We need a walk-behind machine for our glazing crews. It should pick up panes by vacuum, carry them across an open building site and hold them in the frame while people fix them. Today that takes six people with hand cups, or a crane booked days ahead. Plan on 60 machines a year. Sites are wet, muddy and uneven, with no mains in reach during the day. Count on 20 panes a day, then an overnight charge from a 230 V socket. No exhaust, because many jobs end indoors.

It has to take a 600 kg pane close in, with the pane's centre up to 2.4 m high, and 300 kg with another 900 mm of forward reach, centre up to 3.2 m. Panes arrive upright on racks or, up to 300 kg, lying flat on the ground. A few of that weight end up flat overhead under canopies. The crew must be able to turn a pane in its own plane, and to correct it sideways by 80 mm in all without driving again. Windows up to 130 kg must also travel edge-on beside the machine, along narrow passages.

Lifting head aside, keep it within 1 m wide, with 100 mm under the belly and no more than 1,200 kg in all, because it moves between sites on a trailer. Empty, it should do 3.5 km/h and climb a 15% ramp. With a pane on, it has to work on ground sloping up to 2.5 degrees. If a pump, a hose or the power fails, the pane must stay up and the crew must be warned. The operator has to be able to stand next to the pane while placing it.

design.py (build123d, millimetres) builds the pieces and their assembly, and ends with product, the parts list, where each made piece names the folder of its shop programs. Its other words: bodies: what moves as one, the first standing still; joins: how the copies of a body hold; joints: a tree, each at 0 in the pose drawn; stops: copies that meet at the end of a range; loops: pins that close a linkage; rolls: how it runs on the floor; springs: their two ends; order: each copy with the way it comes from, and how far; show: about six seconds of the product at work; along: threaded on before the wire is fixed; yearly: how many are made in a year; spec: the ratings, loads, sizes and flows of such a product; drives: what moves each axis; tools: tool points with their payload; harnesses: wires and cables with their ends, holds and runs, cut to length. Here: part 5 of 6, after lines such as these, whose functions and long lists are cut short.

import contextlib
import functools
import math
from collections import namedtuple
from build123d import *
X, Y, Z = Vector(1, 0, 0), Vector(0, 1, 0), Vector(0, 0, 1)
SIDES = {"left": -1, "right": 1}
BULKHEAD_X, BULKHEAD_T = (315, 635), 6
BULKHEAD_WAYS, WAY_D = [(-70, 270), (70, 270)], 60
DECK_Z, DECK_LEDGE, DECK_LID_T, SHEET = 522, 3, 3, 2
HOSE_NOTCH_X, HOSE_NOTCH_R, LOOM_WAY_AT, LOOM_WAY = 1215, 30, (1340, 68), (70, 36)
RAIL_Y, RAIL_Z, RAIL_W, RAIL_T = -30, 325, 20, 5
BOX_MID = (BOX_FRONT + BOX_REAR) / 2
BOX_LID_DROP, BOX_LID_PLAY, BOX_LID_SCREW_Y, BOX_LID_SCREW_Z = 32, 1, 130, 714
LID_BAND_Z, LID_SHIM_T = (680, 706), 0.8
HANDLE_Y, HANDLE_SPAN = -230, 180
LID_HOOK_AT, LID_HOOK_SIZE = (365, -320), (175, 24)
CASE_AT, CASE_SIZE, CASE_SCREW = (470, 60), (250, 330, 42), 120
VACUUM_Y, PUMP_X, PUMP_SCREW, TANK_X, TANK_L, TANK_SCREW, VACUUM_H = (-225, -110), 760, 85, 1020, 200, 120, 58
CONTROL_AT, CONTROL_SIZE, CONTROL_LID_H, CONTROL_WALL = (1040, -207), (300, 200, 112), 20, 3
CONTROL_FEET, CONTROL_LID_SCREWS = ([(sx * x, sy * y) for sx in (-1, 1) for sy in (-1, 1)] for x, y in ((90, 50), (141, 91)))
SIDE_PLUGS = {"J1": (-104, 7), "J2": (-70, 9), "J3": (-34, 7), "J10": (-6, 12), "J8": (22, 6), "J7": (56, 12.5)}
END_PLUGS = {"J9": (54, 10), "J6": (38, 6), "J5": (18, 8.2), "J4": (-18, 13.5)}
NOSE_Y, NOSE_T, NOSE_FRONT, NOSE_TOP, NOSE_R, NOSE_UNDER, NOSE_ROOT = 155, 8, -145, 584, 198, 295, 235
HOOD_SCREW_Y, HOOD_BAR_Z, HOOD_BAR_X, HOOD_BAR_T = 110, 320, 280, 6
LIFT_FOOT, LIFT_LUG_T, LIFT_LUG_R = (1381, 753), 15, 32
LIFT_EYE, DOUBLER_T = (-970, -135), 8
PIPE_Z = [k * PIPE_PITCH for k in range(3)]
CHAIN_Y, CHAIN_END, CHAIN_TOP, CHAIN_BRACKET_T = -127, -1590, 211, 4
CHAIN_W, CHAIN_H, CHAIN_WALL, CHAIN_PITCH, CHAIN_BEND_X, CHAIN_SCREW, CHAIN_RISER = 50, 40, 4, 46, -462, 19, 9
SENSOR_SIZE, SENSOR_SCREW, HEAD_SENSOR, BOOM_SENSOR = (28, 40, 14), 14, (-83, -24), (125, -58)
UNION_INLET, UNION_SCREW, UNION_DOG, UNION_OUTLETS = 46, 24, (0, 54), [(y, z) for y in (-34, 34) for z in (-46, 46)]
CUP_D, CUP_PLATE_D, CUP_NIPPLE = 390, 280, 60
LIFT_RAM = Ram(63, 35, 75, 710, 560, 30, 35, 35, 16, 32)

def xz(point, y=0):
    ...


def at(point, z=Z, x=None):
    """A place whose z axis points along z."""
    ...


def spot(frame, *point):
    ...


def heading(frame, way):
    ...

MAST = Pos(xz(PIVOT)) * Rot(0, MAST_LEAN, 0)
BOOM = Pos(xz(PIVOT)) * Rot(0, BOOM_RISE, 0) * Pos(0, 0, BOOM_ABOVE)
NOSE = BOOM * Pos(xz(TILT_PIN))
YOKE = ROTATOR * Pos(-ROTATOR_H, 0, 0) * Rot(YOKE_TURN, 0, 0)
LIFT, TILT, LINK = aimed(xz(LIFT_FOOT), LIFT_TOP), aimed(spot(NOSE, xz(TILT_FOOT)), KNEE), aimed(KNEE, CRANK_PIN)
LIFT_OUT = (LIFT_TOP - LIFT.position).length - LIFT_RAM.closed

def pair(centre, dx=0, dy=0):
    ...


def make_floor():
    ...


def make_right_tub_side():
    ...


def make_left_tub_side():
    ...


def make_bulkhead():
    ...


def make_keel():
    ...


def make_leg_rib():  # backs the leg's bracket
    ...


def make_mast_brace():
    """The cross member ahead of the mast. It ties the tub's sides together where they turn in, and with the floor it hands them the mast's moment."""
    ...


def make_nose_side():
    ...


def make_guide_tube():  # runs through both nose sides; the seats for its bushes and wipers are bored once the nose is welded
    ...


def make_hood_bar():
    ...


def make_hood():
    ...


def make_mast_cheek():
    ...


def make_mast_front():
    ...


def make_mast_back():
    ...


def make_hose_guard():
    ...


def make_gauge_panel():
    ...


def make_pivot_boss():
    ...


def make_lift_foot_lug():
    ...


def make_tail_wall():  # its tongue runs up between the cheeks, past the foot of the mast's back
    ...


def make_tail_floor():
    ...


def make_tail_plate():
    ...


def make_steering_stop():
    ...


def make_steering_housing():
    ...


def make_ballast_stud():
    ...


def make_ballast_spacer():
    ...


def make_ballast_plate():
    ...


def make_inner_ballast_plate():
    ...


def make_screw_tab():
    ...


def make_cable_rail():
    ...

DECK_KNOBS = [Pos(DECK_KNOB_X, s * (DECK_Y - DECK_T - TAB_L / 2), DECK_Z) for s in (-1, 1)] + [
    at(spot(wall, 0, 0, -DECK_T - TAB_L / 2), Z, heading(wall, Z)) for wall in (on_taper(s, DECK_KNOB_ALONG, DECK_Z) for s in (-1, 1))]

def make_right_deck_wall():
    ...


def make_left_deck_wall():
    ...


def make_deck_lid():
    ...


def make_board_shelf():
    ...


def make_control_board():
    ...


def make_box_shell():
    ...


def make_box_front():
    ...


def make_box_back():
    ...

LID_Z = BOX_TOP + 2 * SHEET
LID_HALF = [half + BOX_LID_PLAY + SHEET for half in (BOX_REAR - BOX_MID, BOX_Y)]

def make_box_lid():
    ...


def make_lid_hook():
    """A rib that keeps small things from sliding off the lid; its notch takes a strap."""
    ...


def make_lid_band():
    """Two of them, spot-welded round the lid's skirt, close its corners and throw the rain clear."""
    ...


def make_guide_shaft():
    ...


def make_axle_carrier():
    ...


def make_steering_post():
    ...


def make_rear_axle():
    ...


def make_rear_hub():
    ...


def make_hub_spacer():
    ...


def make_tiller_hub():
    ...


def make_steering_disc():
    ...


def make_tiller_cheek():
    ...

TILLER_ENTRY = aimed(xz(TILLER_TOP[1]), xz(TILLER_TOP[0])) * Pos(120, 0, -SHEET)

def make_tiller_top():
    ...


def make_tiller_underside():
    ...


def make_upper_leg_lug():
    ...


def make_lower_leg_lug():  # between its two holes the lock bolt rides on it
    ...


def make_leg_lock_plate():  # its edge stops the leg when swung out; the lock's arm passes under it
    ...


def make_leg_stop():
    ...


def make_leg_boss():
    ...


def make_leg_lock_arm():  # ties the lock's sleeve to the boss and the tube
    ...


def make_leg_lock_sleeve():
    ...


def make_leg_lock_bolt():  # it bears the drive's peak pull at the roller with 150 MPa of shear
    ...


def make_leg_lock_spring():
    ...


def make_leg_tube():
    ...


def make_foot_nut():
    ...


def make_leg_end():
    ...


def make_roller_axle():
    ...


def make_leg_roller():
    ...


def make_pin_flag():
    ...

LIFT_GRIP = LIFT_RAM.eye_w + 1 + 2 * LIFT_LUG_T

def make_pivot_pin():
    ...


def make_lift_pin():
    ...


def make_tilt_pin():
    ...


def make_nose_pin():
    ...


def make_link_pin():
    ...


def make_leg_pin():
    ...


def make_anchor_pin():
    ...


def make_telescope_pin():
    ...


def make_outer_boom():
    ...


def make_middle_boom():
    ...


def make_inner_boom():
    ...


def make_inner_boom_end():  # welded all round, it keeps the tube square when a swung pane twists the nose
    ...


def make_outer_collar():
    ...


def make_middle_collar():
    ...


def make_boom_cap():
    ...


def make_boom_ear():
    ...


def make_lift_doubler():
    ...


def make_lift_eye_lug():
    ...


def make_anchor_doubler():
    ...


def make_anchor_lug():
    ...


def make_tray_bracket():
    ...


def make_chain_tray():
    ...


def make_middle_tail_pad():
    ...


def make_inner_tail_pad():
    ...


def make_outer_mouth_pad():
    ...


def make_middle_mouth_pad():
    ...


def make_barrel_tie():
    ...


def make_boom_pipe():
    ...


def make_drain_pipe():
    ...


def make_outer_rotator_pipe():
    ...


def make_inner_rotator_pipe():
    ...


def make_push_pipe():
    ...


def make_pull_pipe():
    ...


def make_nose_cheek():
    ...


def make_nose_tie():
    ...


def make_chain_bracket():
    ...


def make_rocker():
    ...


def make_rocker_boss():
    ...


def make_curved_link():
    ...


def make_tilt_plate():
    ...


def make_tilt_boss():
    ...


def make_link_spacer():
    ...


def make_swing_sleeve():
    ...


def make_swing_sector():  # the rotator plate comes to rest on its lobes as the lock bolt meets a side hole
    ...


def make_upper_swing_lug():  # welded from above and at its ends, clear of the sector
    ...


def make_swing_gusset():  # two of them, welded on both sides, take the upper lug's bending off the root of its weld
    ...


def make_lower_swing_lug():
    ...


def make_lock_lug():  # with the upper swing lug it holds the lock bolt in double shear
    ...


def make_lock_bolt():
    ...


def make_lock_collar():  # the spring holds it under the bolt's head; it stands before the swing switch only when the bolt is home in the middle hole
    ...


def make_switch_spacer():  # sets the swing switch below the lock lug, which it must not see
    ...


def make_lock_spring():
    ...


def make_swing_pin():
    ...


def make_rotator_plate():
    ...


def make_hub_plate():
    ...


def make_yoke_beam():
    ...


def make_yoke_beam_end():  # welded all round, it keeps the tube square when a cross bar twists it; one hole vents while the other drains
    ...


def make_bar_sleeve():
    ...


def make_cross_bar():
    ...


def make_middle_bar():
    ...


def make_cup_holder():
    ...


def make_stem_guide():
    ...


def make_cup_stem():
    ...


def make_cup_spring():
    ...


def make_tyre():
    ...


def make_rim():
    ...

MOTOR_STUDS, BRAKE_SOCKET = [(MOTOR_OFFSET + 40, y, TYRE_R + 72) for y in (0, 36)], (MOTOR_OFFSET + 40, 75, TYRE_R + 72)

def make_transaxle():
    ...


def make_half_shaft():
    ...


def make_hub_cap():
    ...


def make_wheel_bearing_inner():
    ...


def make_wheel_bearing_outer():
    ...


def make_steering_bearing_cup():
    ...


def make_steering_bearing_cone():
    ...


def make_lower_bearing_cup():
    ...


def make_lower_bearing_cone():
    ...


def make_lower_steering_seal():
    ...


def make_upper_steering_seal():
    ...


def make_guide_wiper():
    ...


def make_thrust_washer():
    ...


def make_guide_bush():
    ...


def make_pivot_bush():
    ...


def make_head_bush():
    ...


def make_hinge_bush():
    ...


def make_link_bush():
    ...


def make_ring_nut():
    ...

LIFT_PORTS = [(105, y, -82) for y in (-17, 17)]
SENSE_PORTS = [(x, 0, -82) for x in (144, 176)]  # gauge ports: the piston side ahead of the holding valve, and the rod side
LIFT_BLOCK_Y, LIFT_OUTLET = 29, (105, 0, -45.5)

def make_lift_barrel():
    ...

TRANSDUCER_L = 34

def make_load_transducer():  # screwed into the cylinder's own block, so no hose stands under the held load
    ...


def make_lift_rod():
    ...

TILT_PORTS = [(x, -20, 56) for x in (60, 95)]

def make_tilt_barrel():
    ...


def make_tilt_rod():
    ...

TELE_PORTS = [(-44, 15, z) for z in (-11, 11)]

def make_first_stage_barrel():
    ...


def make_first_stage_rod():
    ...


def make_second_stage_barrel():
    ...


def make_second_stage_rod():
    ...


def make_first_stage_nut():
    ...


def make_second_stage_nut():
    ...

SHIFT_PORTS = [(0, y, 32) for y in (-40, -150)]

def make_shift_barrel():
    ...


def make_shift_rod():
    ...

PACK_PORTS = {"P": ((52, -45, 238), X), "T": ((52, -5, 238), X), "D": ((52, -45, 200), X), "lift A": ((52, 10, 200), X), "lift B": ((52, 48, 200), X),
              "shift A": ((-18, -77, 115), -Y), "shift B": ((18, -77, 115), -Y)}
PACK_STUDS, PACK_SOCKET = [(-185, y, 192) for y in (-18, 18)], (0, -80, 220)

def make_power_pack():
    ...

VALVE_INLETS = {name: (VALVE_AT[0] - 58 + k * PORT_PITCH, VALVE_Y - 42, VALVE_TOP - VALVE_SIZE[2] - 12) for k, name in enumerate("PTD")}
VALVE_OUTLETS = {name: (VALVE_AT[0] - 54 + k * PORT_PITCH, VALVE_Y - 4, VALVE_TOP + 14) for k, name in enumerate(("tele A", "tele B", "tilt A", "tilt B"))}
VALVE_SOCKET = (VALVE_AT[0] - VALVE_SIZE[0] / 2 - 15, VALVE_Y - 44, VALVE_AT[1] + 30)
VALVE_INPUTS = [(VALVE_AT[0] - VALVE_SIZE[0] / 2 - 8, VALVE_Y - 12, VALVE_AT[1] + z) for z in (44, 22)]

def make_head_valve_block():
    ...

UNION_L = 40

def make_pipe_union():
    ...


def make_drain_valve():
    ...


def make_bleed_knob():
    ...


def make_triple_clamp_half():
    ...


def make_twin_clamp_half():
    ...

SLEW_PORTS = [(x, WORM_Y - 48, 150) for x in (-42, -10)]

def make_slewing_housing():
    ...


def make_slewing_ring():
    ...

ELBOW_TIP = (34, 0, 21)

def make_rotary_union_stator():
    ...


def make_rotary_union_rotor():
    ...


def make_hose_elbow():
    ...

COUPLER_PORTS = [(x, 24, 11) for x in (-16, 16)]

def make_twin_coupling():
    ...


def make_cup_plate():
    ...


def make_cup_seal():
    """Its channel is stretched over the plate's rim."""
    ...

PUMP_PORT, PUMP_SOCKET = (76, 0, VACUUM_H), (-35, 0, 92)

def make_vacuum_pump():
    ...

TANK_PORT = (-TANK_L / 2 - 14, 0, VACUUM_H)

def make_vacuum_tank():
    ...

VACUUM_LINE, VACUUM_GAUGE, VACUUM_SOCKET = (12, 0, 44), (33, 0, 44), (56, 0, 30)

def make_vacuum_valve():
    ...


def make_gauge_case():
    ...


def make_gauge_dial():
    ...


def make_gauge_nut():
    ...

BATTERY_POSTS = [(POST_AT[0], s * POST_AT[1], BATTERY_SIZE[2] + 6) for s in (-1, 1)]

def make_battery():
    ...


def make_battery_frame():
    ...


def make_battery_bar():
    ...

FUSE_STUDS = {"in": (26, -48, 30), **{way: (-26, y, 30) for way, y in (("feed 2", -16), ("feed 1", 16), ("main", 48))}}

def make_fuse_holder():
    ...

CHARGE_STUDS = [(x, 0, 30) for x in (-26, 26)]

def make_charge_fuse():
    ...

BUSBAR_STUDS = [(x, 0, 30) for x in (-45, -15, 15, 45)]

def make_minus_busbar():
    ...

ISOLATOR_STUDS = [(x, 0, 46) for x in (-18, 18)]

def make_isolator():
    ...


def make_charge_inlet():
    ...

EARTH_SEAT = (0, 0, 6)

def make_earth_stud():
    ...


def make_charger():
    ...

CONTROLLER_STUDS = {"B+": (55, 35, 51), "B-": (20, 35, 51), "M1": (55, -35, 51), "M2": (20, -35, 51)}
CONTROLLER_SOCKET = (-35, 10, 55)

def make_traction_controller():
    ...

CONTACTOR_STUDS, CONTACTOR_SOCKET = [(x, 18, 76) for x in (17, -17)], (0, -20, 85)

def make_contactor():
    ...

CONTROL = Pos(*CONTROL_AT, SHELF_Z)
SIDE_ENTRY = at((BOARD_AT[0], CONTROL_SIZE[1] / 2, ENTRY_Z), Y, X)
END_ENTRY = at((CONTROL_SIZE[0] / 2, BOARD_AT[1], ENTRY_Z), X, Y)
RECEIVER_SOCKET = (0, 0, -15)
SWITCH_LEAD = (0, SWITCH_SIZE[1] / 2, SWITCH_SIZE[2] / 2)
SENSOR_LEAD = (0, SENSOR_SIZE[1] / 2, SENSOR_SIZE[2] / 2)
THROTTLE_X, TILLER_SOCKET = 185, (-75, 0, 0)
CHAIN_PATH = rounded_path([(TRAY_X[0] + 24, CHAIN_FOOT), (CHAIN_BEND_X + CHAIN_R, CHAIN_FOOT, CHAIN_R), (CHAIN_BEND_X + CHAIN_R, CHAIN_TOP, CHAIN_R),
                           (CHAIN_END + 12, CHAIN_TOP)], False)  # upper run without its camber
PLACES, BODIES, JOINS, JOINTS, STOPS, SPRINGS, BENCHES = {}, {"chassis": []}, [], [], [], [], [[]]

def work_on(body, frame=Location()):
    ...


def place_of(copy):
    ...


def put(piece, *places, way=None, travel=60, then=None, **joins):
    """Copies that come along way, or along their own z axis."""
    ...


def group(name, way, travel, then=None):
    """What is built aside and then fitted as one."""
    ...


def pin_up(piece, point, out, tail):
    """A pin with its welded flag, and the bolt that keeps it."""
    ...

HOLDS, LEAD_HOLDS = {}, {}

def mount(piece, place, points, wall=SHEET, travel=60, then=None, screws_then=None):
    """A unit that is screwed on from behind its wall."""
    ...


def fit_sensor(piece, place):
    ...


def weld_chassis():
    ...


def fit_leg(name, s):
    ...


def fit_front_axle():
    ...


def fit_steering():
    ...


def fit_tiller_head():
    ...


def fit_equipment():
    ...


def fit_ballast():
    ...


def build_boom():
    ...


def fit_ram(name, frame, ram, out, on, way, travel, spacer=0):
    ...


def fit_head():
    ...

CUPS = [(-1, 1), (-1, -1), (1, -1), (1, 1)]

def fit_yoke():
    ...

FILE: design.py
def fit_covers():
    work_on("chassis", CONTROL * Pos(0, 0, CONTROL_SIZE[2] + CONTROL_LID_H))
    put("Control box lid", at((0, 0, 0), -Z), way=Z, travel=25, then=Vector(0, 120, 45))
    put("Cap screw M4x25", *[Pos(*p, -4) for p in CONTROL_LID_SCREWS], travel=150)
    work_on("chassis")
    put("Hood", way=Vector(-1, 0, 1), travel=200)
    put("Button screw M6x12", *[at(p, out) for y in (-HOOD_SCREW_Y, HOOD_SCREW_Y) for p, out in (((NOSE_FRONT - SHEET, y, HOOD_BAR_Z), -X), ((HOOD_BAR_X, y, NOSE_TOP + SHEET), Z))])
    with group("deck lid", Z, 95, Y * -700):
        lid = put("Deck lid", Pos(0, 0, DECK_Z))
        put("Lid grommet", Pos(*LOOM_WAY_AT, DECK_Z), way=-Y, travel=50, snap=lid)
        put("Notch edging", Pos(HOSE_NOTCH_X, 0, DECK_Z), travel=20, snap=lid)
    put("Lid knob", *[knob * Pos(0, 0, DECK_LID_T) for knob in DECK_KNOBS])
    work_on("chassis", Pos(BOX_MID, 0, LID_Z))
    with group("box lid", Z, 80):
        lid = put("Box lid")
        for s in (-1, 1):
            put("Lid band", Pos(0, 0, LID_BAND_Z[0] - LID_Z) * Rot(0, 0, 90 - 90 * s), way=-Z, travel=30, weld=lid)
        put("Lid hook", Pos(LID_HOOK_AT[0] - BOX_MID, LID_HOOK_AT[1]), weld=lid)
        mount("Lid handle", Pos(0, HANDLE_Y), pair((0, 0), HANDLE_SPAN / 2))
        mount("Manual case", Pos(CASE_AT[0] - BOX_MID, CASE_AT[1]), pair((0, 0), dy=CASE_SCREW))
    put("Button screw M6x12", *[at((s * LID_HALF[0], y, BOX_LID_SCREW_Z - LID_Z), X * s) for s in (-1, 1) for y in (-BOX_LID_SCREW_Y, BOX_LID_SCREW_Y)])


weld_chassis()
for side_name, side in SIDES.items():
    fit_leg(side_name, side)
fit_front_axle()
fit_steering()
fit_equipment()
fit_ballast()
fit_ram("lift", LIFT, LIFT_RAM, LIFT_OUT, "chassis", X, 100)
work_on("lift barrel", LIFT)
put("Load transducer", *[at(port, -Z) for port in SENSE_PORTS], travel=20)
fit_sensor("Angle sensor", at(xz(BOOM_SENSOR, -LIFT_BLOCK_Y), -Y, -X))  # the cylinder's slope gives the boom's
work_on("chassis")
pin_up("Lift pin", xz(LIFT_FOOT, -LIFT_GRIP / 2), -Y, -Z)
build_boom()
pin_up("Lift pin", xz(LIFT_EYE, -LIFT_GRIP / 2), -Y, Z)
fit_head()
fit_yoke()
fit_tiller_head()
fit_covers()


# Wiring and hoses
#
# Rail     Source                            Fuse   Feeds
# B+       two 12 V batteries, isolator      150 A  contactor, then traction controller (100 A, 250 for 20 s) or power pack (83 A)
# CHARGE   charger                           15 A   the batteries, on their side of the isolator
# FEED1    fuse holder                       10 A   PUMP1, LOGIC, SENSORS
# FEED2    fuse holder                       10 A   PUMP2, WARN, STOP, COILS
# PUMP1    board F1                          5 A    vacuum pump 1 and the vacuum switch that runs it
# PUMP2    board F2                          5 A    vacuum pump 2 and the vacuum switch that runs it
# MOTION   board F3 (COILS), relay K1        5 A    pack relay, all hydraulic valves, traction key input, RELEASE through the receiver's relay
# KEY      board F4 (STOP), the stop chain   2 A    coils of the contactor and of K1
# ALARM    board F5 (WARN), or the 9 V cell  1 A    sounder and lamp, 6 to 30 V, 30 mA
# SENSORS  board F6                          1 A    two load transducers, two angle sensors, level sensor; reach, swing and two leg switches
# LOGIC    board F7                          2 A    5 V converter, receiver
# The stop chain runs through the charger's mains contact, the mast's button, the radio's stop relay and the key. Any of them drops the contactor and every valve,
# the release valves too, and the controller closes them again only on a fresh start. The vacuum stays.
# The controller lets the machine drive (DRIVE) only while the pack is off and neither overload nor low vacuum stands,
# and faster than 0.3 m/s (FAST) only with the boom in and low and no pane on.
# It moves the side shift only with the head straight and locked.
# The operator's radio transmitter is bought as a set with the receiver; it is carried by hand, so the model leaves it out.

HEAD_COILS = [f"{name}_LOW" for name in ("TELE_OUT", "TELE_IN", "TILT_UP", "TILT_DOWN", "TURN_L", "TURN_R")]
THROTTLE = ["POT_HIGH", "WIPER", "POT_LOW", "BELLY"]
TRACTION = ["MOTION", *THROTTLE, "DRIVE_LOW", "FAST_LOW"]

PLUGS = {
    "J1": [net for k in (1, 2) for net in (f"FEED{k}", f"FEED{k}", None, "GND", "GND")],
    "J2": ["PUMP1", "PUMP2", "KEY", "MOTION", *THROTTLE[:3], "PUMP1_LOW", "PUMP2_LOW", "ENABLE_LOW", "DRIVE_LOW", "FAST_LOW", None, THROTTLE[3]],
    "J3": ["MOTION", "SHIFT_R_LOW", "LIFT_DOWN_LOW", "RELAY_LOW", "SHIFT_L_LOW", "LIFT_UP_LOW"],
    "J4": [net for k in (1, 2) for net in (f"PUMP{k}", "GND", f"RUN{k}", f"HELD{k}", "RELEASE", f"RELEASE{k}_LOW")],
    "J5": ["LOGIC", "GND", "RADIO_RX", "RADIO_TX", "RELEASE", "MOTION", "STOP3", "STOP2"],
    "J6": ["STOP2", "STOP1"],
    "J7": ["MOTION", "STRAIGHT", "GND", "SENSORS", "SENSORS", "GND", "BOOM_IN", "ALARM", *HEAD_COILS, "HEAD_ANGLE", "ALARM_LOW"],
    "J8": [*THROTTLE, "KEY", "STOP3"],
    "J9": ["SENSORS", "SENSORS", "SENSORS", "PRESSURE", "ROD_PRESSURE", "BOOM_ANGLE"],
    "J10": ["STOP", "GND", "GND", "SENSORS", "SENSORS", "SENSORS", "STOP1", "GND", "LEFT_OUT", "RIGHT_OUT", "PITCH", "ROLL"],
}
COLOURS = ["brown", "white", "green", "yellow", "grey", "pink", "blue", "violet", "red", "black", "orange"]
HARNESSES = []


def end(copy, by, point, out, row=None, **more):
    """An end at a point of that copy, in its own coordinates."""
    place = place_of(copy)
    return {"on": copy, "by": by, "at": list(spot(place, point)), "out": list(heading(place, out)), **({"row": list(heading(place, row))} if row else {}), **more}


def lug(copy, seat, out, d=8, above=0):
    return end(copy, f"ring M{d}", Vector(seat) + Z * above, out, Z)


def port(copy, point, out):
    return end(copy, "fitting", point, out)


def on_board(ref, **more):
    return {"board": "Control board-1", "ref": ref, **more}


def via(frame, *points):
    return [list(spot(frame, point)) for point in points]


def breakout(point, along, frame=Location(), **more):
    return {"at": list(spot(frame, point)), "along": list(heading(frame, along)), **more}


def rail_tie(x, d):
    return breakout((x, RAIL_Y, RAIL_Z + d / 2), X, tie="Cable rail-1")


def seal(ref):
    """Where the cables of that plug leave the control box."""
    piece, wall, plugs = ("Side", SIDE_ENTRY, SIDE_PLUGS) if ref in SIDE_PLUGS else ("End", END_ENTRY, END_PLUGS)
    return breakout(X * plugs[ref][0], Z, CONTROL * wall, by=f"{piece} cable entry-1")


def sleeved(*way):
    return {"via": list(way), "cover": "sleeve"}


def hose(kind, start, finish):
    return {"kind": kind[0], "d": kind[1], "from": start, "to": finish}


def cable(kind, d, plug, finish, pins, amps, far_pins=range(1, 13)):
    """A cable from these pins of a plug on the board."""
    return {"kind": kind, "d": d, "from": plug, "to": finish, "cores": [[PLUGS[plug][pin - 1], str(pin), str(far), colour, amps] for pin, far, colour in zip(pins, far_pins, COLOURS)]}


def switch_cable(finish, signal):
    """The lead of a proximity switch."""
    cores = (("SENSORS", "brown"), ("GND", "blue"), (signal, "black"))
    return {"kind": "3x0.25 robot cable", "d": 4.3, "from": "switch", "to": finish, "cores": [[net, str(pin), str(pin), colour, 0.02] for pin, (net, colour) in enumerate(cores, 1)]}


def harness(name, after, ends, runs, **more):
    HARNESSES.append({"name": name, "after": after, "ends": ends, "runs": runs, **more})


def power_lead(name, net, size, amps, start, finish, length, *points):
    harness(name, "Battery bar-1", {"a": start, "b": finish}, [["a", length, *points, "b"]], wires=[[net, "a.1", "b.1", size, amps]])


def single_hose(name, after, kind, start, finish, length, *points):
    harness(name, after, {"a": start, "b": finish}, [["a", length, *points, "b"]], cables=[hose(kind, "a", "b")])


PLUS, MINUS, TRACTION_AMPS, PACK_AMPS = "50 mm2 flex red", "50 mm2 flex black", 100, 83
DN6, DN5, DN4 = ("black hydraulic hose DN6, 250 bar", 12), ("black hydraulic hose DN5, 250 bar", 10), ("black hydraulic hose DN4, 300 bar", 8)
VACUUM_HOSE, VACUUM_MAIN, GAUGE_HOSE = ("red PU vacuum hose", 8), ("black PU vacuum hose", 8), ("black PU vacuum hose", 6)
CONTROLLER, PACK, BUSBAR, FUSES, VALVES = "Traction controller-1", "Power pack-1", "Minus busbar-1", "Fuse holder-1", "Head valve block-1"


def wire_power():
    power_lead("Battery link", "MIDDLE", PLUS, TRACTION_AMPS, lug("Battery-1", BATTERY_POSTS[1], X), lug("Battery-2", BATTERY_POSTS[0], X), 215, [580, 0, 572])
    power_lead("Battery plus", "BATTERY+", PLUS, TRACTION_AMPS, lug("Battery-2", BATTERY_POSTS[1], -Y), lug("Isolator-1", ISOLATOR_STUDS[0], -X), 270, [480, 215, 610], [475, 290, 645])
    power_lead("Isolator lead", "SWITCHED+", PLUS, TRACTION_AMPS, lug("Isolator-1", ISOLATOR_STUDS[1], -Y), lug(FUSES, FUSE_STUDS["in"], X), 125)
    power_lead("Main lead", "FUSED+", PLUS, TRACTION_AMPS, lug(FUSES, FUSE_STUDS["main"], -X), lug("Contactor-1", CONTACTOR_STUDS[0], X), 300, [600, 80, 456], [642, 32, 450], [695, 25, 438])
    power_lead("Battery minus", "GND", MINUS, TRACTION_AMPS, lug("Battery-1", BATTERY_POSTS[0], X), lug(BUSBAR, BUSBAR_STUDS[0], -X), 540, [575, -220, 550], [575, -20, 440], [642, 44, 428])
    power_lead("Controller minus", "GND", MINUS, TRACTION_AMPS, lug(BUSBAR, BUSBAR_STUDS[1], Y), lug(CONTROLLER, CONTROLLER_STUDS["B-"], Y), 450, [675, 100, 505], [675, -140, 505])
    power_lead("Pack minus", "GND", MINUS, PACK_AMPS, lug(BUSBAR, BUSBAR_STUDS[3], X), lug(PACK, PACK_STUDS[1], Y), 190, [695, 295, 385])
    power_lead("Controller plus", "B+", PLUS, TRACTION_AMPS, lug("Contactor-1", CONTACTOR_STUDS[1], Y), lug(CONTROLLER, CONTROLLER_STUDS["B+"], Y), 160, [710, -120, 495])
    power_lead("Pack plus", "B+", PLUS, PACK_AMPS, lug("Contactor-1", CONTACTOR_STUDS[1], -X, above=3), lug(PACK, PACK_STUDS[0], -Y), 430, [730, -160, 380], [722, -80, 348])
    for k, (name, size) in enumerate((("M1", PLUS), ("M2", MINUS))):
        y, z = BULKHEAD_WAYS[0][0] + 8 - 16 * k, BULKHEAD_WAYS[0][1] + 6 - 12 * k
        power_lead(f"Motor lead {name}", name, size, TRACTION_AMPS, lug(CONTROLLER, CONTROLLER_STUDS[name], -Y), lug("Transaxle-1", MOTOR_STUDS[k], X), (650, 770)[k],
                   [700, y - 50, z], [BULKHEAD_X[1], y, z], [475, y - 30, z - 55], [BULKHEAD_X[0], y, z])
    harness("Mains lead", "Battery bar-1", {"inlet": end("Charge inlet-1", "screw", (0, 0, 26), Z, X), "charger": end("Charger-1", "lead", (0, 95, 28), Y, X)}, [["inlet", 125, "charger"]],
            cables=[{"kind": "2x0.75 mains cable", "d": 6, "from": "inlet", "to": "charger", "cores": [["L", "1", "1", "brown", 1.6], ["N", "2", "2", "blue", 1.6]]}])
    harness("Earth lead", "Charge inlet-1", {"inlet": end("Charge inlet-1", "screw", (0, 12, 26), Z), "box": lug("Earth stud-1", EARTH_SEAT, X, 6)}, [["inlet", 130, [600, 305, 400], [612, 278, 364], "box"]],
            wires=[["PE", "inlet.1", "box.1", "1.5 mm2 green-yellow"]])
    power_lead("Charge plus", "CHARGE", "2.5 mm2 red", 12, end("Charger-1", "lead", (-30, 95, 28), Y), lug("Charge fuse-1", CHARGE_STUDS[0], -X), 395, [548, 255, 420], [560, 150, 540], [595, 115, 625])
    power_lead("Charge link", "BATTERY+", "6 mm2 red", 12, lug("Charge fuse-1", CHARGE_STUDS[1], X), lug("Isolator-1", ISOLATOR_STUDS[0], Y, above=3), 135, [595, 285, 680])
    power_lead("Charge minus", "GND", "2.5 mm2 black", 12, end("Charger-1", "lead", (-30, -95, 28), -Y), lug(BUSBAR, BUSBAR_STUDS[0], -Y, above=3), 270, [590, 10, 400], [642, 28, 425], [672, 70, 385])
    harness("Board supply", "Battery bar-1",
            {"J1": on_board("J1"), **{f"fuse{k}": lug(FUSES, FUSE_STUDS[f"feed {k}"], -X) for k in (1, 2)}, "minus1": lug(BUSBAR, BUSBAR_STUDS[2], -Y), "minus2": lug(BUSBAR, BUSBAR_STUDS[1], -Y, above=3)},
            [["J1", 85, "seal"], sleeved("seal", 255, [900, -70, 425], [820, -40, 380], "tie"),
             *[["tie", 335 + 20 * k, [700, 0, 375], [680, 45, 440], [642, 46 + 4 * k, 450], [615, 80, 460 + 25 * k], f"fuse{k}"] for k in (1, 2)], *[["tie", 320 - 25 * k, [690, 0, 335], [675, 110, 365], f"minus{k}"] for k in (1, 2)]],
            holds={"seal": seal("J1"), "tie": rail_tie(750, 8)},
            wires=[wire for k, amps in ((1, 2.5), (2, 7)) for wire in ([f"FEED{k}", f"J1.{5 * k - 4}", f"fuse{k}.1", "AWG16 red", amps], ["GND", f"J1.{5 * k - 1}", f"minus{k}.1", "AWG16 black", 5])])


def wire_deck():
    harness("Front loom", "Battery bar-1",
            {"J2": on_board("J2"), "contactor": end("Contactor-1", "Deutsch 2", CONTACTOR_SOCKET, Z, X, keyed="by length"), "controller": end(CONTROLLER, "Mini-Fit 2x6", CONTROLLER_SOCKET, Z, X, keyed="by length"),
             "brake": end("Transaxle-1", "Deutsch 2", BRAKE_SOCKET, Z, Y), **{f"pump{k}": end(f"Vacuum pump-{k}", "Deutsch 2", PUMP_SOCKET, Z, X, keyed="by length") for k in (1, 2)}},
            [["J2", 85, "seal"], {"via": ["seal", 195, [960, -60, 405], [925, -32, 345], "tie"], "cover": "braid"},
             ["tie", 155, [830, -50, 360], "contactor"], {"via": ["tie", 330, [825, -80, 345], [780, -215, 395], "controller"], "cover": "braid"},
             ["tie", 295, [825, -80, 332], [750, -200, 320], "pump1"], ["tie", 215, [800, -65, 328], [740, -100, 315], "pump2"],
             ["tie", 850, [800, 10, 320], *[[x, *BULKHEAD_WAYS[1]] for x in (680, BULKHEAD_X[1])], [475, 70, 215], [BULKHEAD_X[0], 62, 262], [225, 70, 350], "brake"]],
            holds={"seal": seal("J2"), "tie": rail_tie(880, 9)},
            wires=[*[[PLUGS["J2"][pin - 1], f"J2.{pin}", to, f"0.75 mm2 {colour}", amps] for pin, to, colour, amps in (
                (1, "pump1.1", "red", 2), (8, "pump1.2", "blue", 2), (2, "pump2.1", "red", 2), (9, "pump2.2", "violet", 2), (3, "contactor.1", "orange", 0.4), (10, "contactor.2", "black", 0.4))],
                *[[net, f"J2.{PLUGS['J2'].index(net) + 1}", f"controller.{k}", f"0.5 mm2 {COLOURS[k]}", 0.1 if k > 1 else 1.4] for k, net in enumerate(TRACTION, 1)],
                ["BRAKE+", "controller.11", "brake.1", "0.75 mm2 flex brown", 1.3], ["BRAKE-", "controller.12", "brake.2", "0.75 mm2 flex blue", 1.3]])
    harness("Pack cable", "Battery bar-1", {"J3": on_board("J3", keyed="its seal holds it short of J8"), "pack": end(PACK, "Deutsch 6", PACK_SOCKET, -Y, X)},
            [["J3", 85, "seal", 255, [990, -40, 425], [915, 25, 385], "pack"]], holds={"seal": seal("J3")}, cables=[cable("6x0.5 cable", 6.7, "J3", "pack", range(1, 7), 1.3)])
    valves = {f"valve{k}": end(f"Vacuum valve-{k}", "Deutsch 6", VACUUM_SOCKET, Z, Y, keyed="numbered sleeves") for k in (1, 2)}
    harness("Vacuum cables", "Battery bar-1", {"J4": on_board("J4"), **valves},
            [["J4", 80, "seal"], *[["seal", 215 + 45 * k, [1240, -235 + 40 * k, 385], [1215, VACUUM_Y[k] - 15 * k, 322], name] for k, name in enumerate(valves)]], holds={"seal": seal("J4")},
            cables=[cable("6x0.5 cable", 6.7, "J4", name, range(6 * k + 1, 6 * k + 7), 0.3) for k, name in enumerate(valves)])
    harness("Receiver cable", "Battery bar-1", {"J5": on_board("J5"), "radio": end("Radio receiver-1", "Deutsch 8", RECEIVER_SOCKET, -Z, X)},
            [["J5", 79, "seal", 95, "radio"]], holds={"seal": seal("J5")}, cables=[cable("8x0.5 screened cable", 8.1, "J5", "radio", range(1, 9), 0.6)])
    sensors = {"piston": end("Load transducer-1", "lead", Z * TRANSDUCER_L, Z, X), "rod": end("Load transducer-2", "lead", Z * TRANSDUCER_L, Z, X), "angle": end("Angle sensor-1", "lead", SENSOR_LEAD, Y, X)}
    harness("Transducer cable", "@boom", {"J9": on_board("J9", keyed="blue housing"), **sensors},
            [["J9", 80, "seal"], *[["seal", length, [1255, -120, 450], [1245 - 6 * k, y - 15, 523], [x, y, 630], name] for k, (name, length, x, y) in enumerate(zip(sensors, (570, 585, 570), (1185, 1170, 1215), (0, 4, 40)))]],
            holds={"seal": seal("J9")}, cables=[cable("2x0.25 screened robot cable", 4.8, "J9", name, (k, k + 3), 0.02) for k, name in enumerate(sensors, 1)])
    joints = {name: {"by": "M8 3", "at": [658, 95 * s, 178]} for name, s in SIDES.items()}
    legs = {name: joints[name] | {"out": [0, -s, 0], "mates": f"{name.title()} leg lead.plug"} for name, s in SIDES.items()}
    harness("Interlock loom", "Battery bar-1",
            {"J10": on_board("J10", keyed="its seal holds it short of J4", fitted_in_place=True), "level": end("Level sensor-1", "lead", SENSOR_LEAD, Y, X), "charger": end("Charger-1", "lead", (0, -95, 28), -Y, X), **legs},
            [["J10", 85, "seal", 185, [1025, -55, 415], [1000, -32, 352], "tie"], ["tie", 325, [905, 0, 290], [930, 30, 190], "level"],
             ["tie", 505, [850, 5, 350], [720, 45, 400], [642, 34, 438], [590, -5, 410], "charger"],
             *[["tie", 410, [880, -5 + 15 * s, 290], [710, 8 * s, 190], name] for name, s in SIDES.items()]],
            holds={"seal": seal("J10"), "tie": rail_tie(960, 12)},
            cables=[cable("2x0.75 cable", 5.6, "J10", "charger", (1, 7), 0.5), cable("4x0.25 screened cable", 5.3, "J10", "level", (6, 8, 11, 12), 0.05),
                    *[cable("3x0.25 robot cable", 4.3, "J10", name, (4 + k, 2 + k, 9 + k), 0.02) for k, name in enumerate(SIDES)]])
    for k, (name, s) in enumerate(SIDES.items(), 1):
        harness(f"{name.title()} leg lead", "Battery bar-1",
                {"switch": end(f"Proximity switch-{k}", "lead", SWITCH_LEAD, Y, X), "plug": joints[name] | {"out": [0, s, 0], "mates": f"Interlock loom.{name}", "fitted_in_place": True}},
                [["plug", 205, [658, 190 * s, 175], [678, 268 * s, 195], f"{name} 2", 220, f"{name} 1", 115, f"{name} 0", 175, [255, 345 * s, 200], "switch"]],
                holds={hold: where for hold, where in LEAD_HOLDS.items() if hold.startswith(name)}, cables=[switch_cable("plug", f"{name.upper()}_OUT")])
    harness("Gauge panel", "Stop contacts-1",
            {"J6": on_board("J6", keyed="red housing"), "stop": end("Stop contacts-1", "screw", (0, 0, 42), Z, X),
             **{f"gauge{k}": port(f"Gauge case-{k}", (0, 0, -14), -Z) for k in (1, 2)}, **{f"valve{k}": port(f"Vacuum valve-{k}", VACUUM_GAUGE, Z) for k in (1, 2)}},
            [*[[name, length, "clip"] for name, length in (("stop", 295), ("gauge1", 240), ("gauge2", 185))], {"via": ["clip", 460, [1430, 84, 620], [1345, 82, 530], [1305, 20, 470], "fork"], "cover": "sleeve"},
             ["fork", 175, [1262, -150, 425], "seal", 80, "J6"], ["fork", 295, [1260, -150, 350], [1185, -215, 305], "valve1"], ["fork", 250, [1245, -115, 385], [1175, -105, 315], "valve2"]],
            holds={"clip": HOLDS["panel"], "fork": breakout((1285, -70, 430), Vector(-0.3, -1, -0.4)), "seal": seal("J6")},
            cables=[cable("2x0.75 cable", 6, "J6", "stop", (1, 2), 0.5), *[hose(GAUGE_HOSE, f"valve{k}", f"gauge{k}") for k in (1, 2)]])
    for k in (1, 2):
        single_hose(f"Pump hose {k}", "@reservoir 2", VACUUM_HOSE, port(f"Vacuum pump-{k}", PUMP_PORT, X), port(f"Vacuum tank-{k}", TANK_PORT, -X), 70)
    for k, line in enumerate("AB"):
        y, z = BULKHEAD_WAYS[1][0] + 10 - 14 * k, BULKHEAD_WAYS[1][1] + 8 * k
        single_hose(f"Shift hose {line}", PACK, DN4, port(PACK, *PACK_PORTS[f"shift {line}"]), port("Shift barrel-1", SHIFT_PORTS[k], Z), (1150, 1190)[k],
                    [820, y - 40, z], [BULKHEAD_X[1], y, z], [BULKHEAD_X[0], y, z], [250, 105 - 90 * k, 400], [90, 107 - 110 * k, 510])
        single_hose(f"Lift hose {line}", "@boom", DN5, port(PACK, *PACK_PORTS[f"lift {line}"]), port("Lift barrel-1", LIFT_PORTS[1 - k], -Z), 790,
                    [1120, 210 + 25 * k, 395], [1255, 80 + 30 * k, 420], [1268, 34 * k - 12, 523], [1215, 34 * k - 17, 640])


def wire_boom():
    chain_ends = {f"chain{k}": breakout(spot(PLACES[piece][0], Z * (riser + CHAIN_H / 2)), heading(BOOM, X), by=f"{piece}-1")
                  for k, piece, riser in ((1, "Fixed chain end", 0), (2, "Moving chain end", CHAIN_RISER))}
    ends = {"J7": on_board("J7"), "J8": on_board("J8", keyed="its seal holds it short of J3"), "tiller": end("Tiller head-1", "Mini-Fit 2x3", TILLER_SOCKET, -X, Y, fitted_in_place=True), "sounder": end("Sounder-1", "lead", (12, 0, 12), X, Y),
            "reach": end("Proximity switch-3", "lead", SWITCH_LEAD, Y, X),
            "coils": end(VALVES, "Deutsch 12", VALVE_SOCKET, -X, Z, fitted_in_place=True), "tail D": port("Drain valve-1", (80, 0, 0), X)}
    for k, line in enumerate("PTD"):
        ends |= {f"pack {line}": port(PACK, *PACK_PORTS[line]), f"boom {line}": port(f"Pipe union-{k + 1}", Z * UNION_L, Z), f"head {line}": port(VALVES, VALVE_INLETS[line], -Z)}
    for k, line in enumerate("PT", 1):
        ends |= {f"tail {line}": port(f"Pipe union-{k + 3}", Z * UNION_L, Z), f"tank{k}": port(f"Vacuum valve-{k}", VACUUM_LINE, Z),
                 f"nose{k}": port("Twin coupling-1", COUPLER_PORTS[k - 1], Y)}
    holds = {name: hold for name, hold in HOLDS.items() if not name.startswith(("panel", "nose"))} | {
        "seal7": seal("J7"), "seal8": seal("J8"), "rail": rail_tie(1225, 32), "entry": breakout(Z, Z, TILLER_ENTRY, by="Tiller grommet-1"), **chain_ends}
    runs = [
        *[[f"pack {line}", length, "rail"] for line, length in zip("PTD", (355, 380, 350))],
        ["J7", 85, "seal7", 215, [1115, -55, 415], [1170, -32, 355], "rail"], ["J8", 85, "seal8", 245, [1080, -55, 420], [1150, -25, 360], "rail"],
        ["tank1", 300, [1135, -185, 298], [1130, -80, 318], "rail"], ["tank2", 180, [1150, -80, 320], "rail"],
        sleeved("rail", 790, *via(MAST, (-80, -8, -800), (20, -10, -560), (84, -12, -380)), "mast"),
        ["mast", 445, [1715, 15, 1000], [1765, 32, 1025], [1830, 25, 990], "entry", 600, [1900, 0, 750], [2000, 0, 775], [2125, 0, 985], "tiller"],
        {"via": ["mast", 585, [1750, -35, 1050], [1835, -65, 1200], [1795, -75, 1325], "tail P"], "cover": "conduit 19"},
        {"via": ["mast", 660, [1775, -30, 1045], [1890, -60, 1205], [1850, -75, 1345], "tail T"], "cover": "conduit 19"},
        ["mast", 720, [1785, 0, 1025], [1915, -20, 1225], [1850, -62, 1400], "tail D"],
        sleeved("mast", 575, [1730, -40, 1060], [1805, -75, 1190], [1740, -88, 1275], "ear"),
        sleeved("ear", 293, "tray 3", 311, "tray 2", 311, "tray 1", 311, "tray 0", 275, *via(BOOM, (-1330, -100, -90), (-1370, -112, -55)), "chain1"),
        ["ear", 450, *via(BOOM, (-110, -78, -55), (-140, -79, -20), (-165, -87, 10), (-200, -87, 68), (-240, -50, 90), (-300, 15, 92)), "sounder"],
        ["ear", 610, *via(BOOM, (-115, -78, -60), (-148, -79, -24), (-175, -87, 10), (-210, -87, 68), (-250, -45, 84), (-360, 65, 88), (-450, 72, 88)), "reach"],
        *[[f"boom {line}", length, *via(BOOM, (-1335, -88, z + 22), (-1385, -110, z / 2 - 5), (-1345, CHAIN_Y, -36)), "chain1"] for line, z, length in zip("PTD", PIPE_Z, (285, 327, 276))],
        sleeved("chain1", round(CHAIN_PATH.length) + 24, "chain2") | {"chain": True},
        *[["chain2", length, f"head {line}"] for line, length in zip("PTD", (185, 155, 122))], ["chain2", 415, *via(BOOM, (-1760, -118, 225), (-1840, -105, 320)), "coils"],
        *[["chain2", length, *via(BOOM, (-1800, -100, 210 - 9 * k), (-2050 + 20 * k, -72, 150 - 10 * k)), f"nose{k}"] for k, length in ((1, 650), (2, 615))]]
    cables = [cable("12x0.34 robot cable", 8, "J7", "coils", (1, 2, 3, 4, *range(9, 16)), 0.8), cable("3x0.25 robot cable", 4.3, "J7", "reach", (5, 6, 7), 0.02),
              cable("2x0.5 robot cable", 4.8, "J7", "sounder", (8, 16), 0.03), cable("6x0.34 robot cable", 6, "J8", "tiller", range(1, 7), 1),
              *[hose(VACUUM_MAIN, f"tank{k}", f"nose{k}") for k in (1, 2)]]
    for line, kind in zip("PTD", (DN6, DN6, DN5)):
        cables += [hose(kind, f"pack {line}", f"tail {line}"), hose(DN5, f"boom {line}", f"head {line}")]
    harness("Boom loom", "@yoke", ends, runs, holds=holds, cables=cables)


def wire_head():
    inputs = {f"input{k}": end(VALVES, "M8 3", mouth, -X, Z, keyed="numbered sleeves") for k, mouth in enumerate(VALVE_INPUTS, 1)}
    harness("Swing switch lead", "@yoke", {"switch": end("Proximity switch-4", "lead", SWITCH_LEAD, Y, X), "angle": end("Angle sensor-2", "lead", SENSOR_LEAD, Y, X), **inputs},
            [["switch", 555, *via(NOSE, (-100, 62, -75), (-20, 78, -170), (110, 68, -80)), "nose 0"], ["angle", 425, *via(NOSE, (-55, 62, -105), (10, 70, -150), (110, 62, -70)), "nose 0"], ["nose 0", 405, "nose 1"],
             *[["nose 1", 305, *via(BOOM, (-1880, 20, 375), (-1835, -55, mouth[2] + 4)), name] for name, mouth in zip(inputs, VALVE_INPUTS)]],
            holds={name: HOLDS[name] for name in ("nose 0", "nose 1")},
            cables=[switch_cable("input1", "STRAIGHT"),
                    {"kind": "2x0.25 robot cable", "d": 4.2, "from": "angle", "to": "input2", "cores": [["SENSORS", "1", "1", "brown", 0.02], ["HEAD_ANGLE", "2", "3", "white", 0.02]]}])
    for k, line in enumerate("AB"):
        outlet = VALVE_OUTLETS[f"tele {line}"]
        single_hose(f"Telescope hose {line}", "@yoke", DN4, port(VALVES, outlet, Y), port("Second stage rod-1", TELE_PORTS[1 - k], Y), (560, 600)[k], *via(BOOM, (outlet[0] - 15, 55, 400), (-1950, 110, 185 - 30 * k)))
        outlet = VALVE_OUTLETS[f"tilt {line}"]
        single_hose(f"Tilt hose {line}", "@yoke", DN4, port(VALVES, outlet, Y), port("Tilt barrel-1", TILT_PORTS[1 - k], -Y), 355, *via(BOOM, (outlet[0] - 20, 70, 430), (outlet[0], 135, 410), (outlet[0] + 32, 75, 375)))
        single_hose(f"Rotator hose {line}", "@yoke", DN5, port(f"Pipe union-{6 + k}", Z * UNION_L, Z), port("Slewing housing-1", SLEW_PORTS[1 - k], -Z), (660, 720)[k],
                    *via(BOOM, (-2470, -140, -240 - 20 * k), (-2620 - 22 * k, -175, -90)))
    for k, ((x, half, z), y) in enumerate(zip(COUPLER_PORTS, (-UNION_INLET, UNION_INLET)), 1):
        single_hose(f"Head loop {k}", "@yoke", VACUUM_HOSE, port("Twin coupling-1", (x, -half, z), -Y), port(f"Hose elbow-{k}", ELBOW_TIP, X), 1020,
                    *via(BOOM, (-2180, y / 2 - 40, -320), (-2420, y * 1.5, -410), (-2620, y * 2, -260)))
    for number, (sy, sz) in enumerate(CUPS, 1):
        single_hose(f"Cup hose {number}", "@cup 4", VACUUM_HOSE, port(f"Hose elbow-{number + 2}", ELBOW_TIP, X), port(f"Cup plate-{number}", X * CUP_NIPPLE, Z), 655,
                    *via(YOKE, (-25, sy * 190, sz * 225), (-110, sy * 480, sz * 360)))


wire_power()
wire_deck()
wire_boom()
wire_head()

if __name__ == "__main__":
    assembly = Compound(children=[
        *[place * make_floor() for place in PLACES["Floor"]],  # Floor
        *[place * make_right_tub_side() for place in PLACES["Right tub side"]],  # Right tub side
        *[place * make_left_tub_side() for place in PLACES["Left tub side"]],  # Left tub side
        *[place * make_bulkhead() for place in PLACES["Bulkhead"]],  # Bulkhead
        *[place * make_keel() for place in PLACES["Keel"]],  # Keel
        *[place * make_leg_rib() for place in PLACES["Leg rib"]],  # Leg rib
        *[place * make_mast_brace() for place in PLACES["Mast brace"]],  # Mast brace
        *[place * make_nose_side() for place in PLACES["Nose side"]],  # Nose side
        *[place * make_guide_tube() for place in PLACES["Guide tube"]],  # Guide tube
        *[place * make_hood_bar() for place in PLACES["Hood bar"]],  # Hood bar
        *[place * make_hood() for place in PLACES["Hood"]],  # Hood
        *[place * make_mast_cheek() for place in PLACES["Mast cheek"]],  # Mast cheek
        *[place * make_mast_front() for place in PLACES["Mast front"]],  # Mast front
        *[place * make_mast_back() for place in PLACES["Mast back"]],  # Mast back
        *[place * make_hose_guard() for place in PLACES["Hose guard"]],  # Hose guard
        *[place * make_gauge_panel() for place in PLACES["Gauge panel"]],  # Gauge panel
        *[place * make_pivot_boss() for place in PLACES["Pivot boss"]],  # Pivot boss
        *[place * make_lift_foot_lug() for place in PLACES["Lift foot lug"]],  # Lift foot lug
        *[place * make_tail_wall() for place in PLACES["Tail wall"]],  # Tail wall
        *[place * make_tail_floor() for place in PLACES["Tail floor"]],  # Tail floor
        *[place * make_tail_plate() for place in PLACES["Tail plate"]],  # Tail plate
        *[place * make_steering_stop() for place in PLACES["Steering stop"]],  # Steering stop
        *[place * make_steering_housing() for place in PLACES["Steering housing"]],  # Steering housing
        *[place * make_ballast_stud() for place in PLACES["Ballast stud"]],  # Ballast stud
        *[place * make_ballast_spacer() for place in PLACES["Ballast spacer"]],  # Ballast spacer
        *[place * make_ballast_plate() for place in PLACES["Ballast plate"]],  # Ballast plate
        *[place * make_inner_ballast_plate() for place in PLACES["Inner ballast plate"]],  # Inner ballast plate
        *[place * make_screw_tab() for place in PLACES["Screw tab"]],  # Screw tab
        *[place * make_cable_rail() for place in PLACES["Cable rail"]],  # Cable rail
        *[place * make_right_deck_wall() for place in PLACES["Right deck wall"]],  # Right deck wall
        *[place * make_left_deck_wall() for place in PLACES["Left deck wall"]],  # Left deck wall
        *[place * make_deck_lid() for place in PLACES["Deck lid"]],  # Deck lid
        *[place * make_board_shelf() for place in PLACES["Board shelf"]],  # Board shelf
        *[place * make_control_board() for place in PLACES["Control board"]],  # Control board
        *[place * make_box_shell() for place in PLACES["Box shell"]],  # Box shell
        *[place * make_box_front() for place in PLACES["Box front"]],  # Box front
        *[place * make_box_back() for place in PLACES["Box back"]],  # Box back
        *[place * make_box_lid() for place in PLACES["Box lid"]],  # Box lid
        *[place * make_lid_hook() for place in PLACES["Lid hook"]],  # Lid hook
        *[place * make_lid_band() for place in PLACES["Lid band"]],  # Lid band
        *[place * make_guide_shaft() for place in PLACES["Guide shaft"]],  # Guide shaft
        *[place * make_axle_carrier() for place in PLACES["Axle carrier"]],  # Axle carrier
        *[place * make_steering_post() for place in PLACES["Steering post"]],  # Steering post
        *[place * make_rear_axle() for place in PLACES["Rear axle"]],  # Rear axle
        *[place * make_rear_hub() for place in PLACES["Rear hub"]],  # Rear hub
        *[place * make_hub_spacer() for place in PLACES["Hub spacer"]],  # Hub spacer
        *[place * make_tiller_hub() for place in PLACES["Tiller hub"]],  # Tiller hub
        *[place * make_steering_disc() for place in PLACES["Steering disc"]],  # Steering disc
        *[place * make_tiller_cheek() for place in PLACES["Tiller cheek"]],  # Tiller cheek
        *[place * make_tiller_top() for place in PLACES["Tiller top"]],  # Tiller top
        *[place * make_tiller_underside() for place in PLACES["Tiller underside"]],  # Tiller underside
        *[place * make_upper_leg_lug() for place in PLACES["Upper leg lug"]],  # Upper leg lug
        *[place * make_lower_leg_lug() for place in PLACES["Lower leg lug"]],  # Lower leg lug
        *[place * make_leg_lock_plate() for place in PLACES["Leg lock plate"]],  # Leg lock plate
        *[place * make_leg_stop() for place in PLACES["Leg stop"]],  # Leg stop
        *[place * make_leg_boss() for place in PLACES["Leg boss"]],  # Leg boss
        *[place * make_leg_lock_arm() for place in PLACES["Leg lock arm"]],  # Leg lock arm
        *[place * make_leg_lock_sleeve() for place in PLACES["Leg lock sleeve"]],  # Leg lock sleeve
        *[place * make_leg_lock_bolt() for place in PLACES["Leg lock bolt"]],  # Leg lock bolt
        *[place * make_leg_lock_spring() for place in PLACES["Leg lock spring"]],  # Leg lock spring
        *[place * make_leg_tube() for place in PLACES["Leg tube"]],  # Leg tube
        *[place * make_foot_nut() for place in PLACES["Foot nut"]],  # Foot nut
        *[place * make_leg_end() for place in PLACES["Leg end"]],  # Leg end
        *[place * make_roller_axle() for place in PLACES["Roller axle"]],  # Roller axle
        *[place * make_leg_roller() for place in PLACES["Leg roller"]],  # Leg roller
        *[place * make_pin_flag() for place in PLACES["Pin flag"]],  # Pin flag
        *[place * make_pivot_pin() for place in PLACES["Pivot pin"]],  # Pivot pin
        *[place * make_lift_pin() for place in PLACES["Lift pin"]],  # Lift pin
        *[place * make_tilt_pin() for place in PLACES["Tilt pin"]],  # Tilt pin
        *[place * make_nose_pin() for place in PLACES["Nose pin"]],  # Nose pin
        *[place * make_link_pin() for place in PLACES["Link pin"]],  # Link pin
        *[place * make_leg_pin() for place in PLACES["Leg pin"]],  # Leg pin
        *[place * make_anchor_pin() for place in PLACES["Anchor pin"]],  # Anchor pin
        *[place * make_telescope_pin() for place in PLACES["Telescope pin"]],  # Telescope pin
        *[place * make_outer_boom() for place in PLACES["Outer boom"]],  # Outer boom
        *[place * make_middle_boom() for place in PLACES["Middle boom"]],  # Middle boom
        *[place * make_inner_boom() for place in PLACES["Inner boom"]],  # Inner boom
        *[place * make_inner_boom_end() for place in PLACES["Inner boom end"]],  # Inner boom end
        *[place * make_outer_collar() for place in PLACES["Outer collar"]],  # Outer collar
        *[place * make_middle_collar() for place in PLACES["Middle collar"]],  # Middle collar
        *[place * make_boom_cap() for place in PLACES["Boom cap"]],  # Boom cap
        *[place * make_boom_ear() for place in PLACES["Boom ear"]],  # Boom ear
        *[place * make_lift_doubler() for place in PLACES["Lift doubler"]],  # Lift doubler
        *[place * make_lift_eye_lug() for place in PLACES["Lift eye lug"]],  # Lift eye lug
        *[place * make_anchor_doubler() for place in PLACES["Anchor doubler"]],  # Anchor doubler
        *[place * make_anchor_lug() for place in PLACES["Anchor lug"]],  # Anchor lug
        *[place * make_tray_bracket() for place in PLACES["Tray bracket"]],  # Tray bracket
        *[place * make_chain_tray() for place in PLACES["Chain tray"]],  # Chain tray
        *[place * make_middle_tail_pad() for place in PLACES["Middle tail pad"]],  # Middle tail pad
        *[place * make_inner_tail_pad() for place in PLACES["Inner tail pad"]],  # Inner tail pad
        *[place * make_outer_mouth_pad() for place in PLACES["Outer mouth pad"]],  # Outer mouth pad
        *[place * make_middle_mouth_pad() for place in PLACES["Middle mouth pad"]],  # Middle mouth pad
        *[place * make_barrel_tie() for place in PLACES["Barrel tie"]],  # Barrel tie
        *[place * make_boom_pipe() for place in PLACES["Boom pipe"]],  # Boom pipe
        *[place * make_drain_pipe() for place in PLACES["Drain pipe"]],  # Drain pipe
        *[place * make_outer_rotator_pipe() for place in PLACES["Outer rotator pipe"]],  # Outer rotator pipe
        *[place * make_inner_rotator_pipe() for place in PLACES["Inner rotator pipe"]],  # Inner rotator pipe
        *[place * make_push_pipe() for place in PLACES["Push pipe"]],  # Push pipe
        *[place * make_pull_pipe() for place in PLACES["Pull pipe"]],  # Pull pipe
        *[place * make_nose_cheek() for place in PLACES["Nose cheek"]],  # Nose cheek
        *[place * make_nose_tie() for place in PLACES["Nose tie"]],  # Nose tie
        *[place * make_chain_bracket() for place in PLACES["Chain bracket"]],  # Chain bracket
        *[place * make_rocker() for place in PLACES["Rocker"]],  # Rocker
        *[place * make_rocker_boss() for place in PLACES["Rocker boss"]],  # Rocker boss

        *[place * make_curved_link() for place in PLACES["Curved link"]],  # Curved link
        *[place * make_tilt_plate() for place in PLACES["Tilt plate"]],  # Tilt plate
        *[place * make_tilt_boss() for place in PLACES["Tilt boss"]],  # Tilt boss
        *[place * make_link_spacer() for place in PLACES["Link spacer"]],  # Link spacer
        *[place * make_swing_sleeve() for place in PLACES["Swing sleeve"]],  # Swing sleeve
        *[place * make_swing_sector() for place in PLACES["Swing sector"]],  # Swing sector
        *[place * make_upper_swing_lug() for place in PLACES["Upper swing lug"]],  # Upper swing lug
        *[place * make_swing_gusset() for place in PLACES["Swing gusset"]],  # Swing gusset
        *[place * make_lower_swing_lug() for place in PLACES["Lower swing lug"]],  # Lower swing lug
        *[place * make_lock_lug() for place in PLACES["Lock lug"]],  # Lock lug
        *[place * make_lock_bolt() for place in PLACES["Lock bolt"]],  # Lock bolt
        *[place * make_lock_collar() for place in PLACES["Lock collar"]],  # Lock collar
        *[place * make_switch_spacer() for place in PLACES["Switch spacer"]],  # Switch spacer
        *[place * make_lock_spring() for place in PLACES["Lock spring"]],  # Lock spring
        *[place * make_swing_pin() for place in PLACES["Swing pin"]],  # Swing pin
        *[place * make_rotator_plate() for place in PLACES["Rotator plate"]],  # Rotator plate
        *[place * make_hub_plate() for place in PLACES["Hub plate"]],  # Hub plate
        *[place * make_yoke_beam() for place in PLACES["Yoke beam"]],  # Yoke beam
        *[place * make_yoke_beam_end() for place in PLACES["Yoke beam end"]],  # Yoke beam end
        *[place * make_bar_sleeve() for place in PLACES["Bar sleeve"]],  # Bar sleeve
        *[place * make_cross_bar() for place in PLACES["Cross bar"]],  # Cross bar
        *[place * make_middle_bar() for place in PLACES["Middle bar"]],  # Middle bar
        *[place * make_cup_holder() for place in PLACES["Cup holder"]],  # Cup holder
        *[place * make_stem_guide() for place in PLACES["Stem guide"]],  # Stem guide
        *[place * make_cup_stem() for place in PLACES["Cup stem"]],  # Cup stem
        *[place * make_cup_spring() for place in PLACES["Cup spring"]],  # Cup spring
        *[place * make_tyre() for place in PLACES["Tyre"]],  # Tyre
        *[place * make_rim() for place in PLACES["Rim"]],  # Rim
        *[place * make_transaxle() for place in PLACES["Transaxle"]],  # Transaxle
        *[place * make_half_shaft() for place in PLACES["Half shaft"]],  # Half shaft
        *[place * make_hub_cap() for place in PLACES["Hub cap"]],  # Hub cap
        *[place * make_wheel_bearing_inner() for place in PLACES["Wheel bearing inner"]],  # Wheel bearing inner
        *[place * make_wheel_bearing_outer() for place in PLACES["Wheel bearing outer"]],  # Wheel bearing outer
        *[place * make_steering_bearing_cup() for place in PLACES["Steering bearing cup"]],  # Steering bearing cup
        *[place * make_steering_bearing_cone() for place in PLACES["Steering bearing cone"]],  # Steering bearing cone
        *[place * make_lower_bearing_cup() for place in PLACES["Lower bearing cup"]],  # Lower bearing cup
        *[place * make_lower_bearing_cone() for place in PLACES["Lower bearing cone"]],  # Lower bearing cone
        *[place * make_lower_steering_seal() for place in PLACES["Lower steering seal"]],  # Lower steering seal
        *[place * make_upper_steering_seal() for place in PLACES["Upper steering seal"]],  # Upper steering seal
        *[place * make_guide_wiper() for place in PLACES["Guide wiper"]],  # Guide wiper
        *[place * make_thrust_washer() for place in PLACES["Thrust washer"]],  # Thrust washer
        *[place * make_guide_bush() for place in PLACES["Guide bush"]],  # Guide bush
        *[place * make_pivot_bush() for place in PLACES["Pivot bush"]],  # Pivot bush
        *[place * make_head_bush() for place in PLACES["Head bush"]],  # Head bush
        *[place * make_hinge_bush() for place in PLACES["Hinge bush"]],  # Hinge bush
        *[place * make_link_bush() for place in PLACES["Link bush"]],  # Link bush
        *[place * make_ring_nut() for place in PLACES["Ring nut"]],  # Ring nut
        *[place * make_lift_barrel() for place in PLACES["Lift barrel"]],  # Lift barrel
        *[place * make_load_transducer() for place in PLACES["Load transducer"]],  # Load transducer
        *[place * make_lift_rod() for place in PLACES["Lift rod"]],  # Lift rod
        *[place * make_tilt_barrel() for place in PLACES["Tilt barrel"]],  # Tilt barrel
        *[place * make_tilt_rod() for place in PLACES["Tilt rod"]],  # Tilt rod
        *[place * make_first_stage_barrel() for place in PLACES["First stage barrel"]],  # First stage barrel
        *[place * make_first_stage_rod() for place in PLACES["First stage rod"]],  # First stage rod
        *[place * make_second_stage_barrel() for place in PLACES["Second stage barrel"]],  # Second stage barrel
        *[place * make_second_stage_rod() for place in PLACES["Second stage rod"]],  # Second stage rod
        *[place * make_first_stage_nut() for place in PLACES["First stage nut"]],  # First stage nut
        *[place * make_second_stage_nut() for place in PLACES["Second stage nut"]],  # Second stage nut
        *[place * make_shift_barrel() for place in PLACES["Shift barrel"]],  # Shift barrel
        *[place * make_shift_rod() for place in PLACES["Shift rod"]],  # Shift rod
        *[place * make_power_pack() for place in PLACES["Power pack"]],  # Power pack
        *[place * make_head_valve_block() for place in PLACES["Head valve block"]],  # Head valve block
        *[place * make_pipe_union() for place in PLACES["Pipe union"]],  # Pipe union
        *[place * make_drain_valve() for place in PLACES["Drain valve"]],  # Drain valve
        *[place * make_bleed_knob() for place in PLACES["Bleed knob"]],  # Bleed knob
        *[place * make_triple_clamp_half() for place in PLACES["Triple clamp half"]],  # Triple clamp half
        *[place * make_twin_clamp_half() for place in PLACES["Twin clamp half"]],  # Twin clamp half
        *[place * make_slewing_housing() for place in PLACES["Slewing housing"]],  # Slewing housing
        *[place * make_slewing_ring() for place in PLACES["Slewing ring"]],  # Slewing ring
        *[place * make_rotary_union_stator() for place in PLACES["Rotary union stator"]],  # Rotary union stator
        *[place * make_rotary_union_rotor() for place in PLACES["Rotary union rotor"]],  # Rotary union rotor
        *[place * make_hose_elbow() for place in PLACES["Hose elbow"]],  # Hose elbow
        *[place * make_twin_coupling() for place in PLACES["Twin coupling"]],  # Twin coupling
        *[place * make_cup_plate() for place in PLACES["Cup plate"]],  # Cup plate
        *[place * make_cup_seal() for place in PLACES["Cup seal"]],  # Cup seal
        *[place * make_vacuum_pump() for place in PLACES["Vacuum pump"]],  # Vacuum pump
        *[place * make_vacuum_tank() for place in PLACES["Vacuum tank"]],  # Vacuum tank
        *[place * make_vacuum_valve() for place in PLACES["Vacuum valve"]],  # Vacuum valve
        *[place * make_gauge_case() for place in PLACES["Gauge case"]],  # Gauge case
        *[place * make_gauge_dial() for place in PLACES["Gauge dial"]],  # Gauge dial
        *[place * make_gauge_nut() for place in PLACES["Gauge nut"]],  # Gauge nut
        *[place * make_battery() for place in PLACES["Battery"]],  # Battery
        *[place * make_battery_frame() for place in PLACES["Battery frame"]],  # Battery frame
        *[place * make_battery_bar() for place in PLACES["Battery bar"]],  # Battery bar
        *[place * make_fuse_holder() for place in PLACES["Fuse holder"]],  # Fuse holder
        *[place * make_charge_fuse() for place in PLACES["Charge fuse"]],  # Charge fuse
        *[place * make_minus_busbar() for place in PLACES["Minus busbar"]],  # Minus busbar
        *[place * make_isolator() for place in PLACES["Isolator"]],  # Isolator
        *[place * make_charge_inlet() for place in PLACES["Charge inlet"]],  # Charge inlet
        *[place * make_earth_stud() for place in PLACES["Earth stud"]],  # Earth stud
        *[place * make_charger() for place in PLACES["Charger"]],  # Charger
        *[place * make_traction_controller() for place in PLACES["Traction controller"]],  # Traction controller
        *[place * make_contactor() for place in PLACES["Contactor"]],  # Contactor
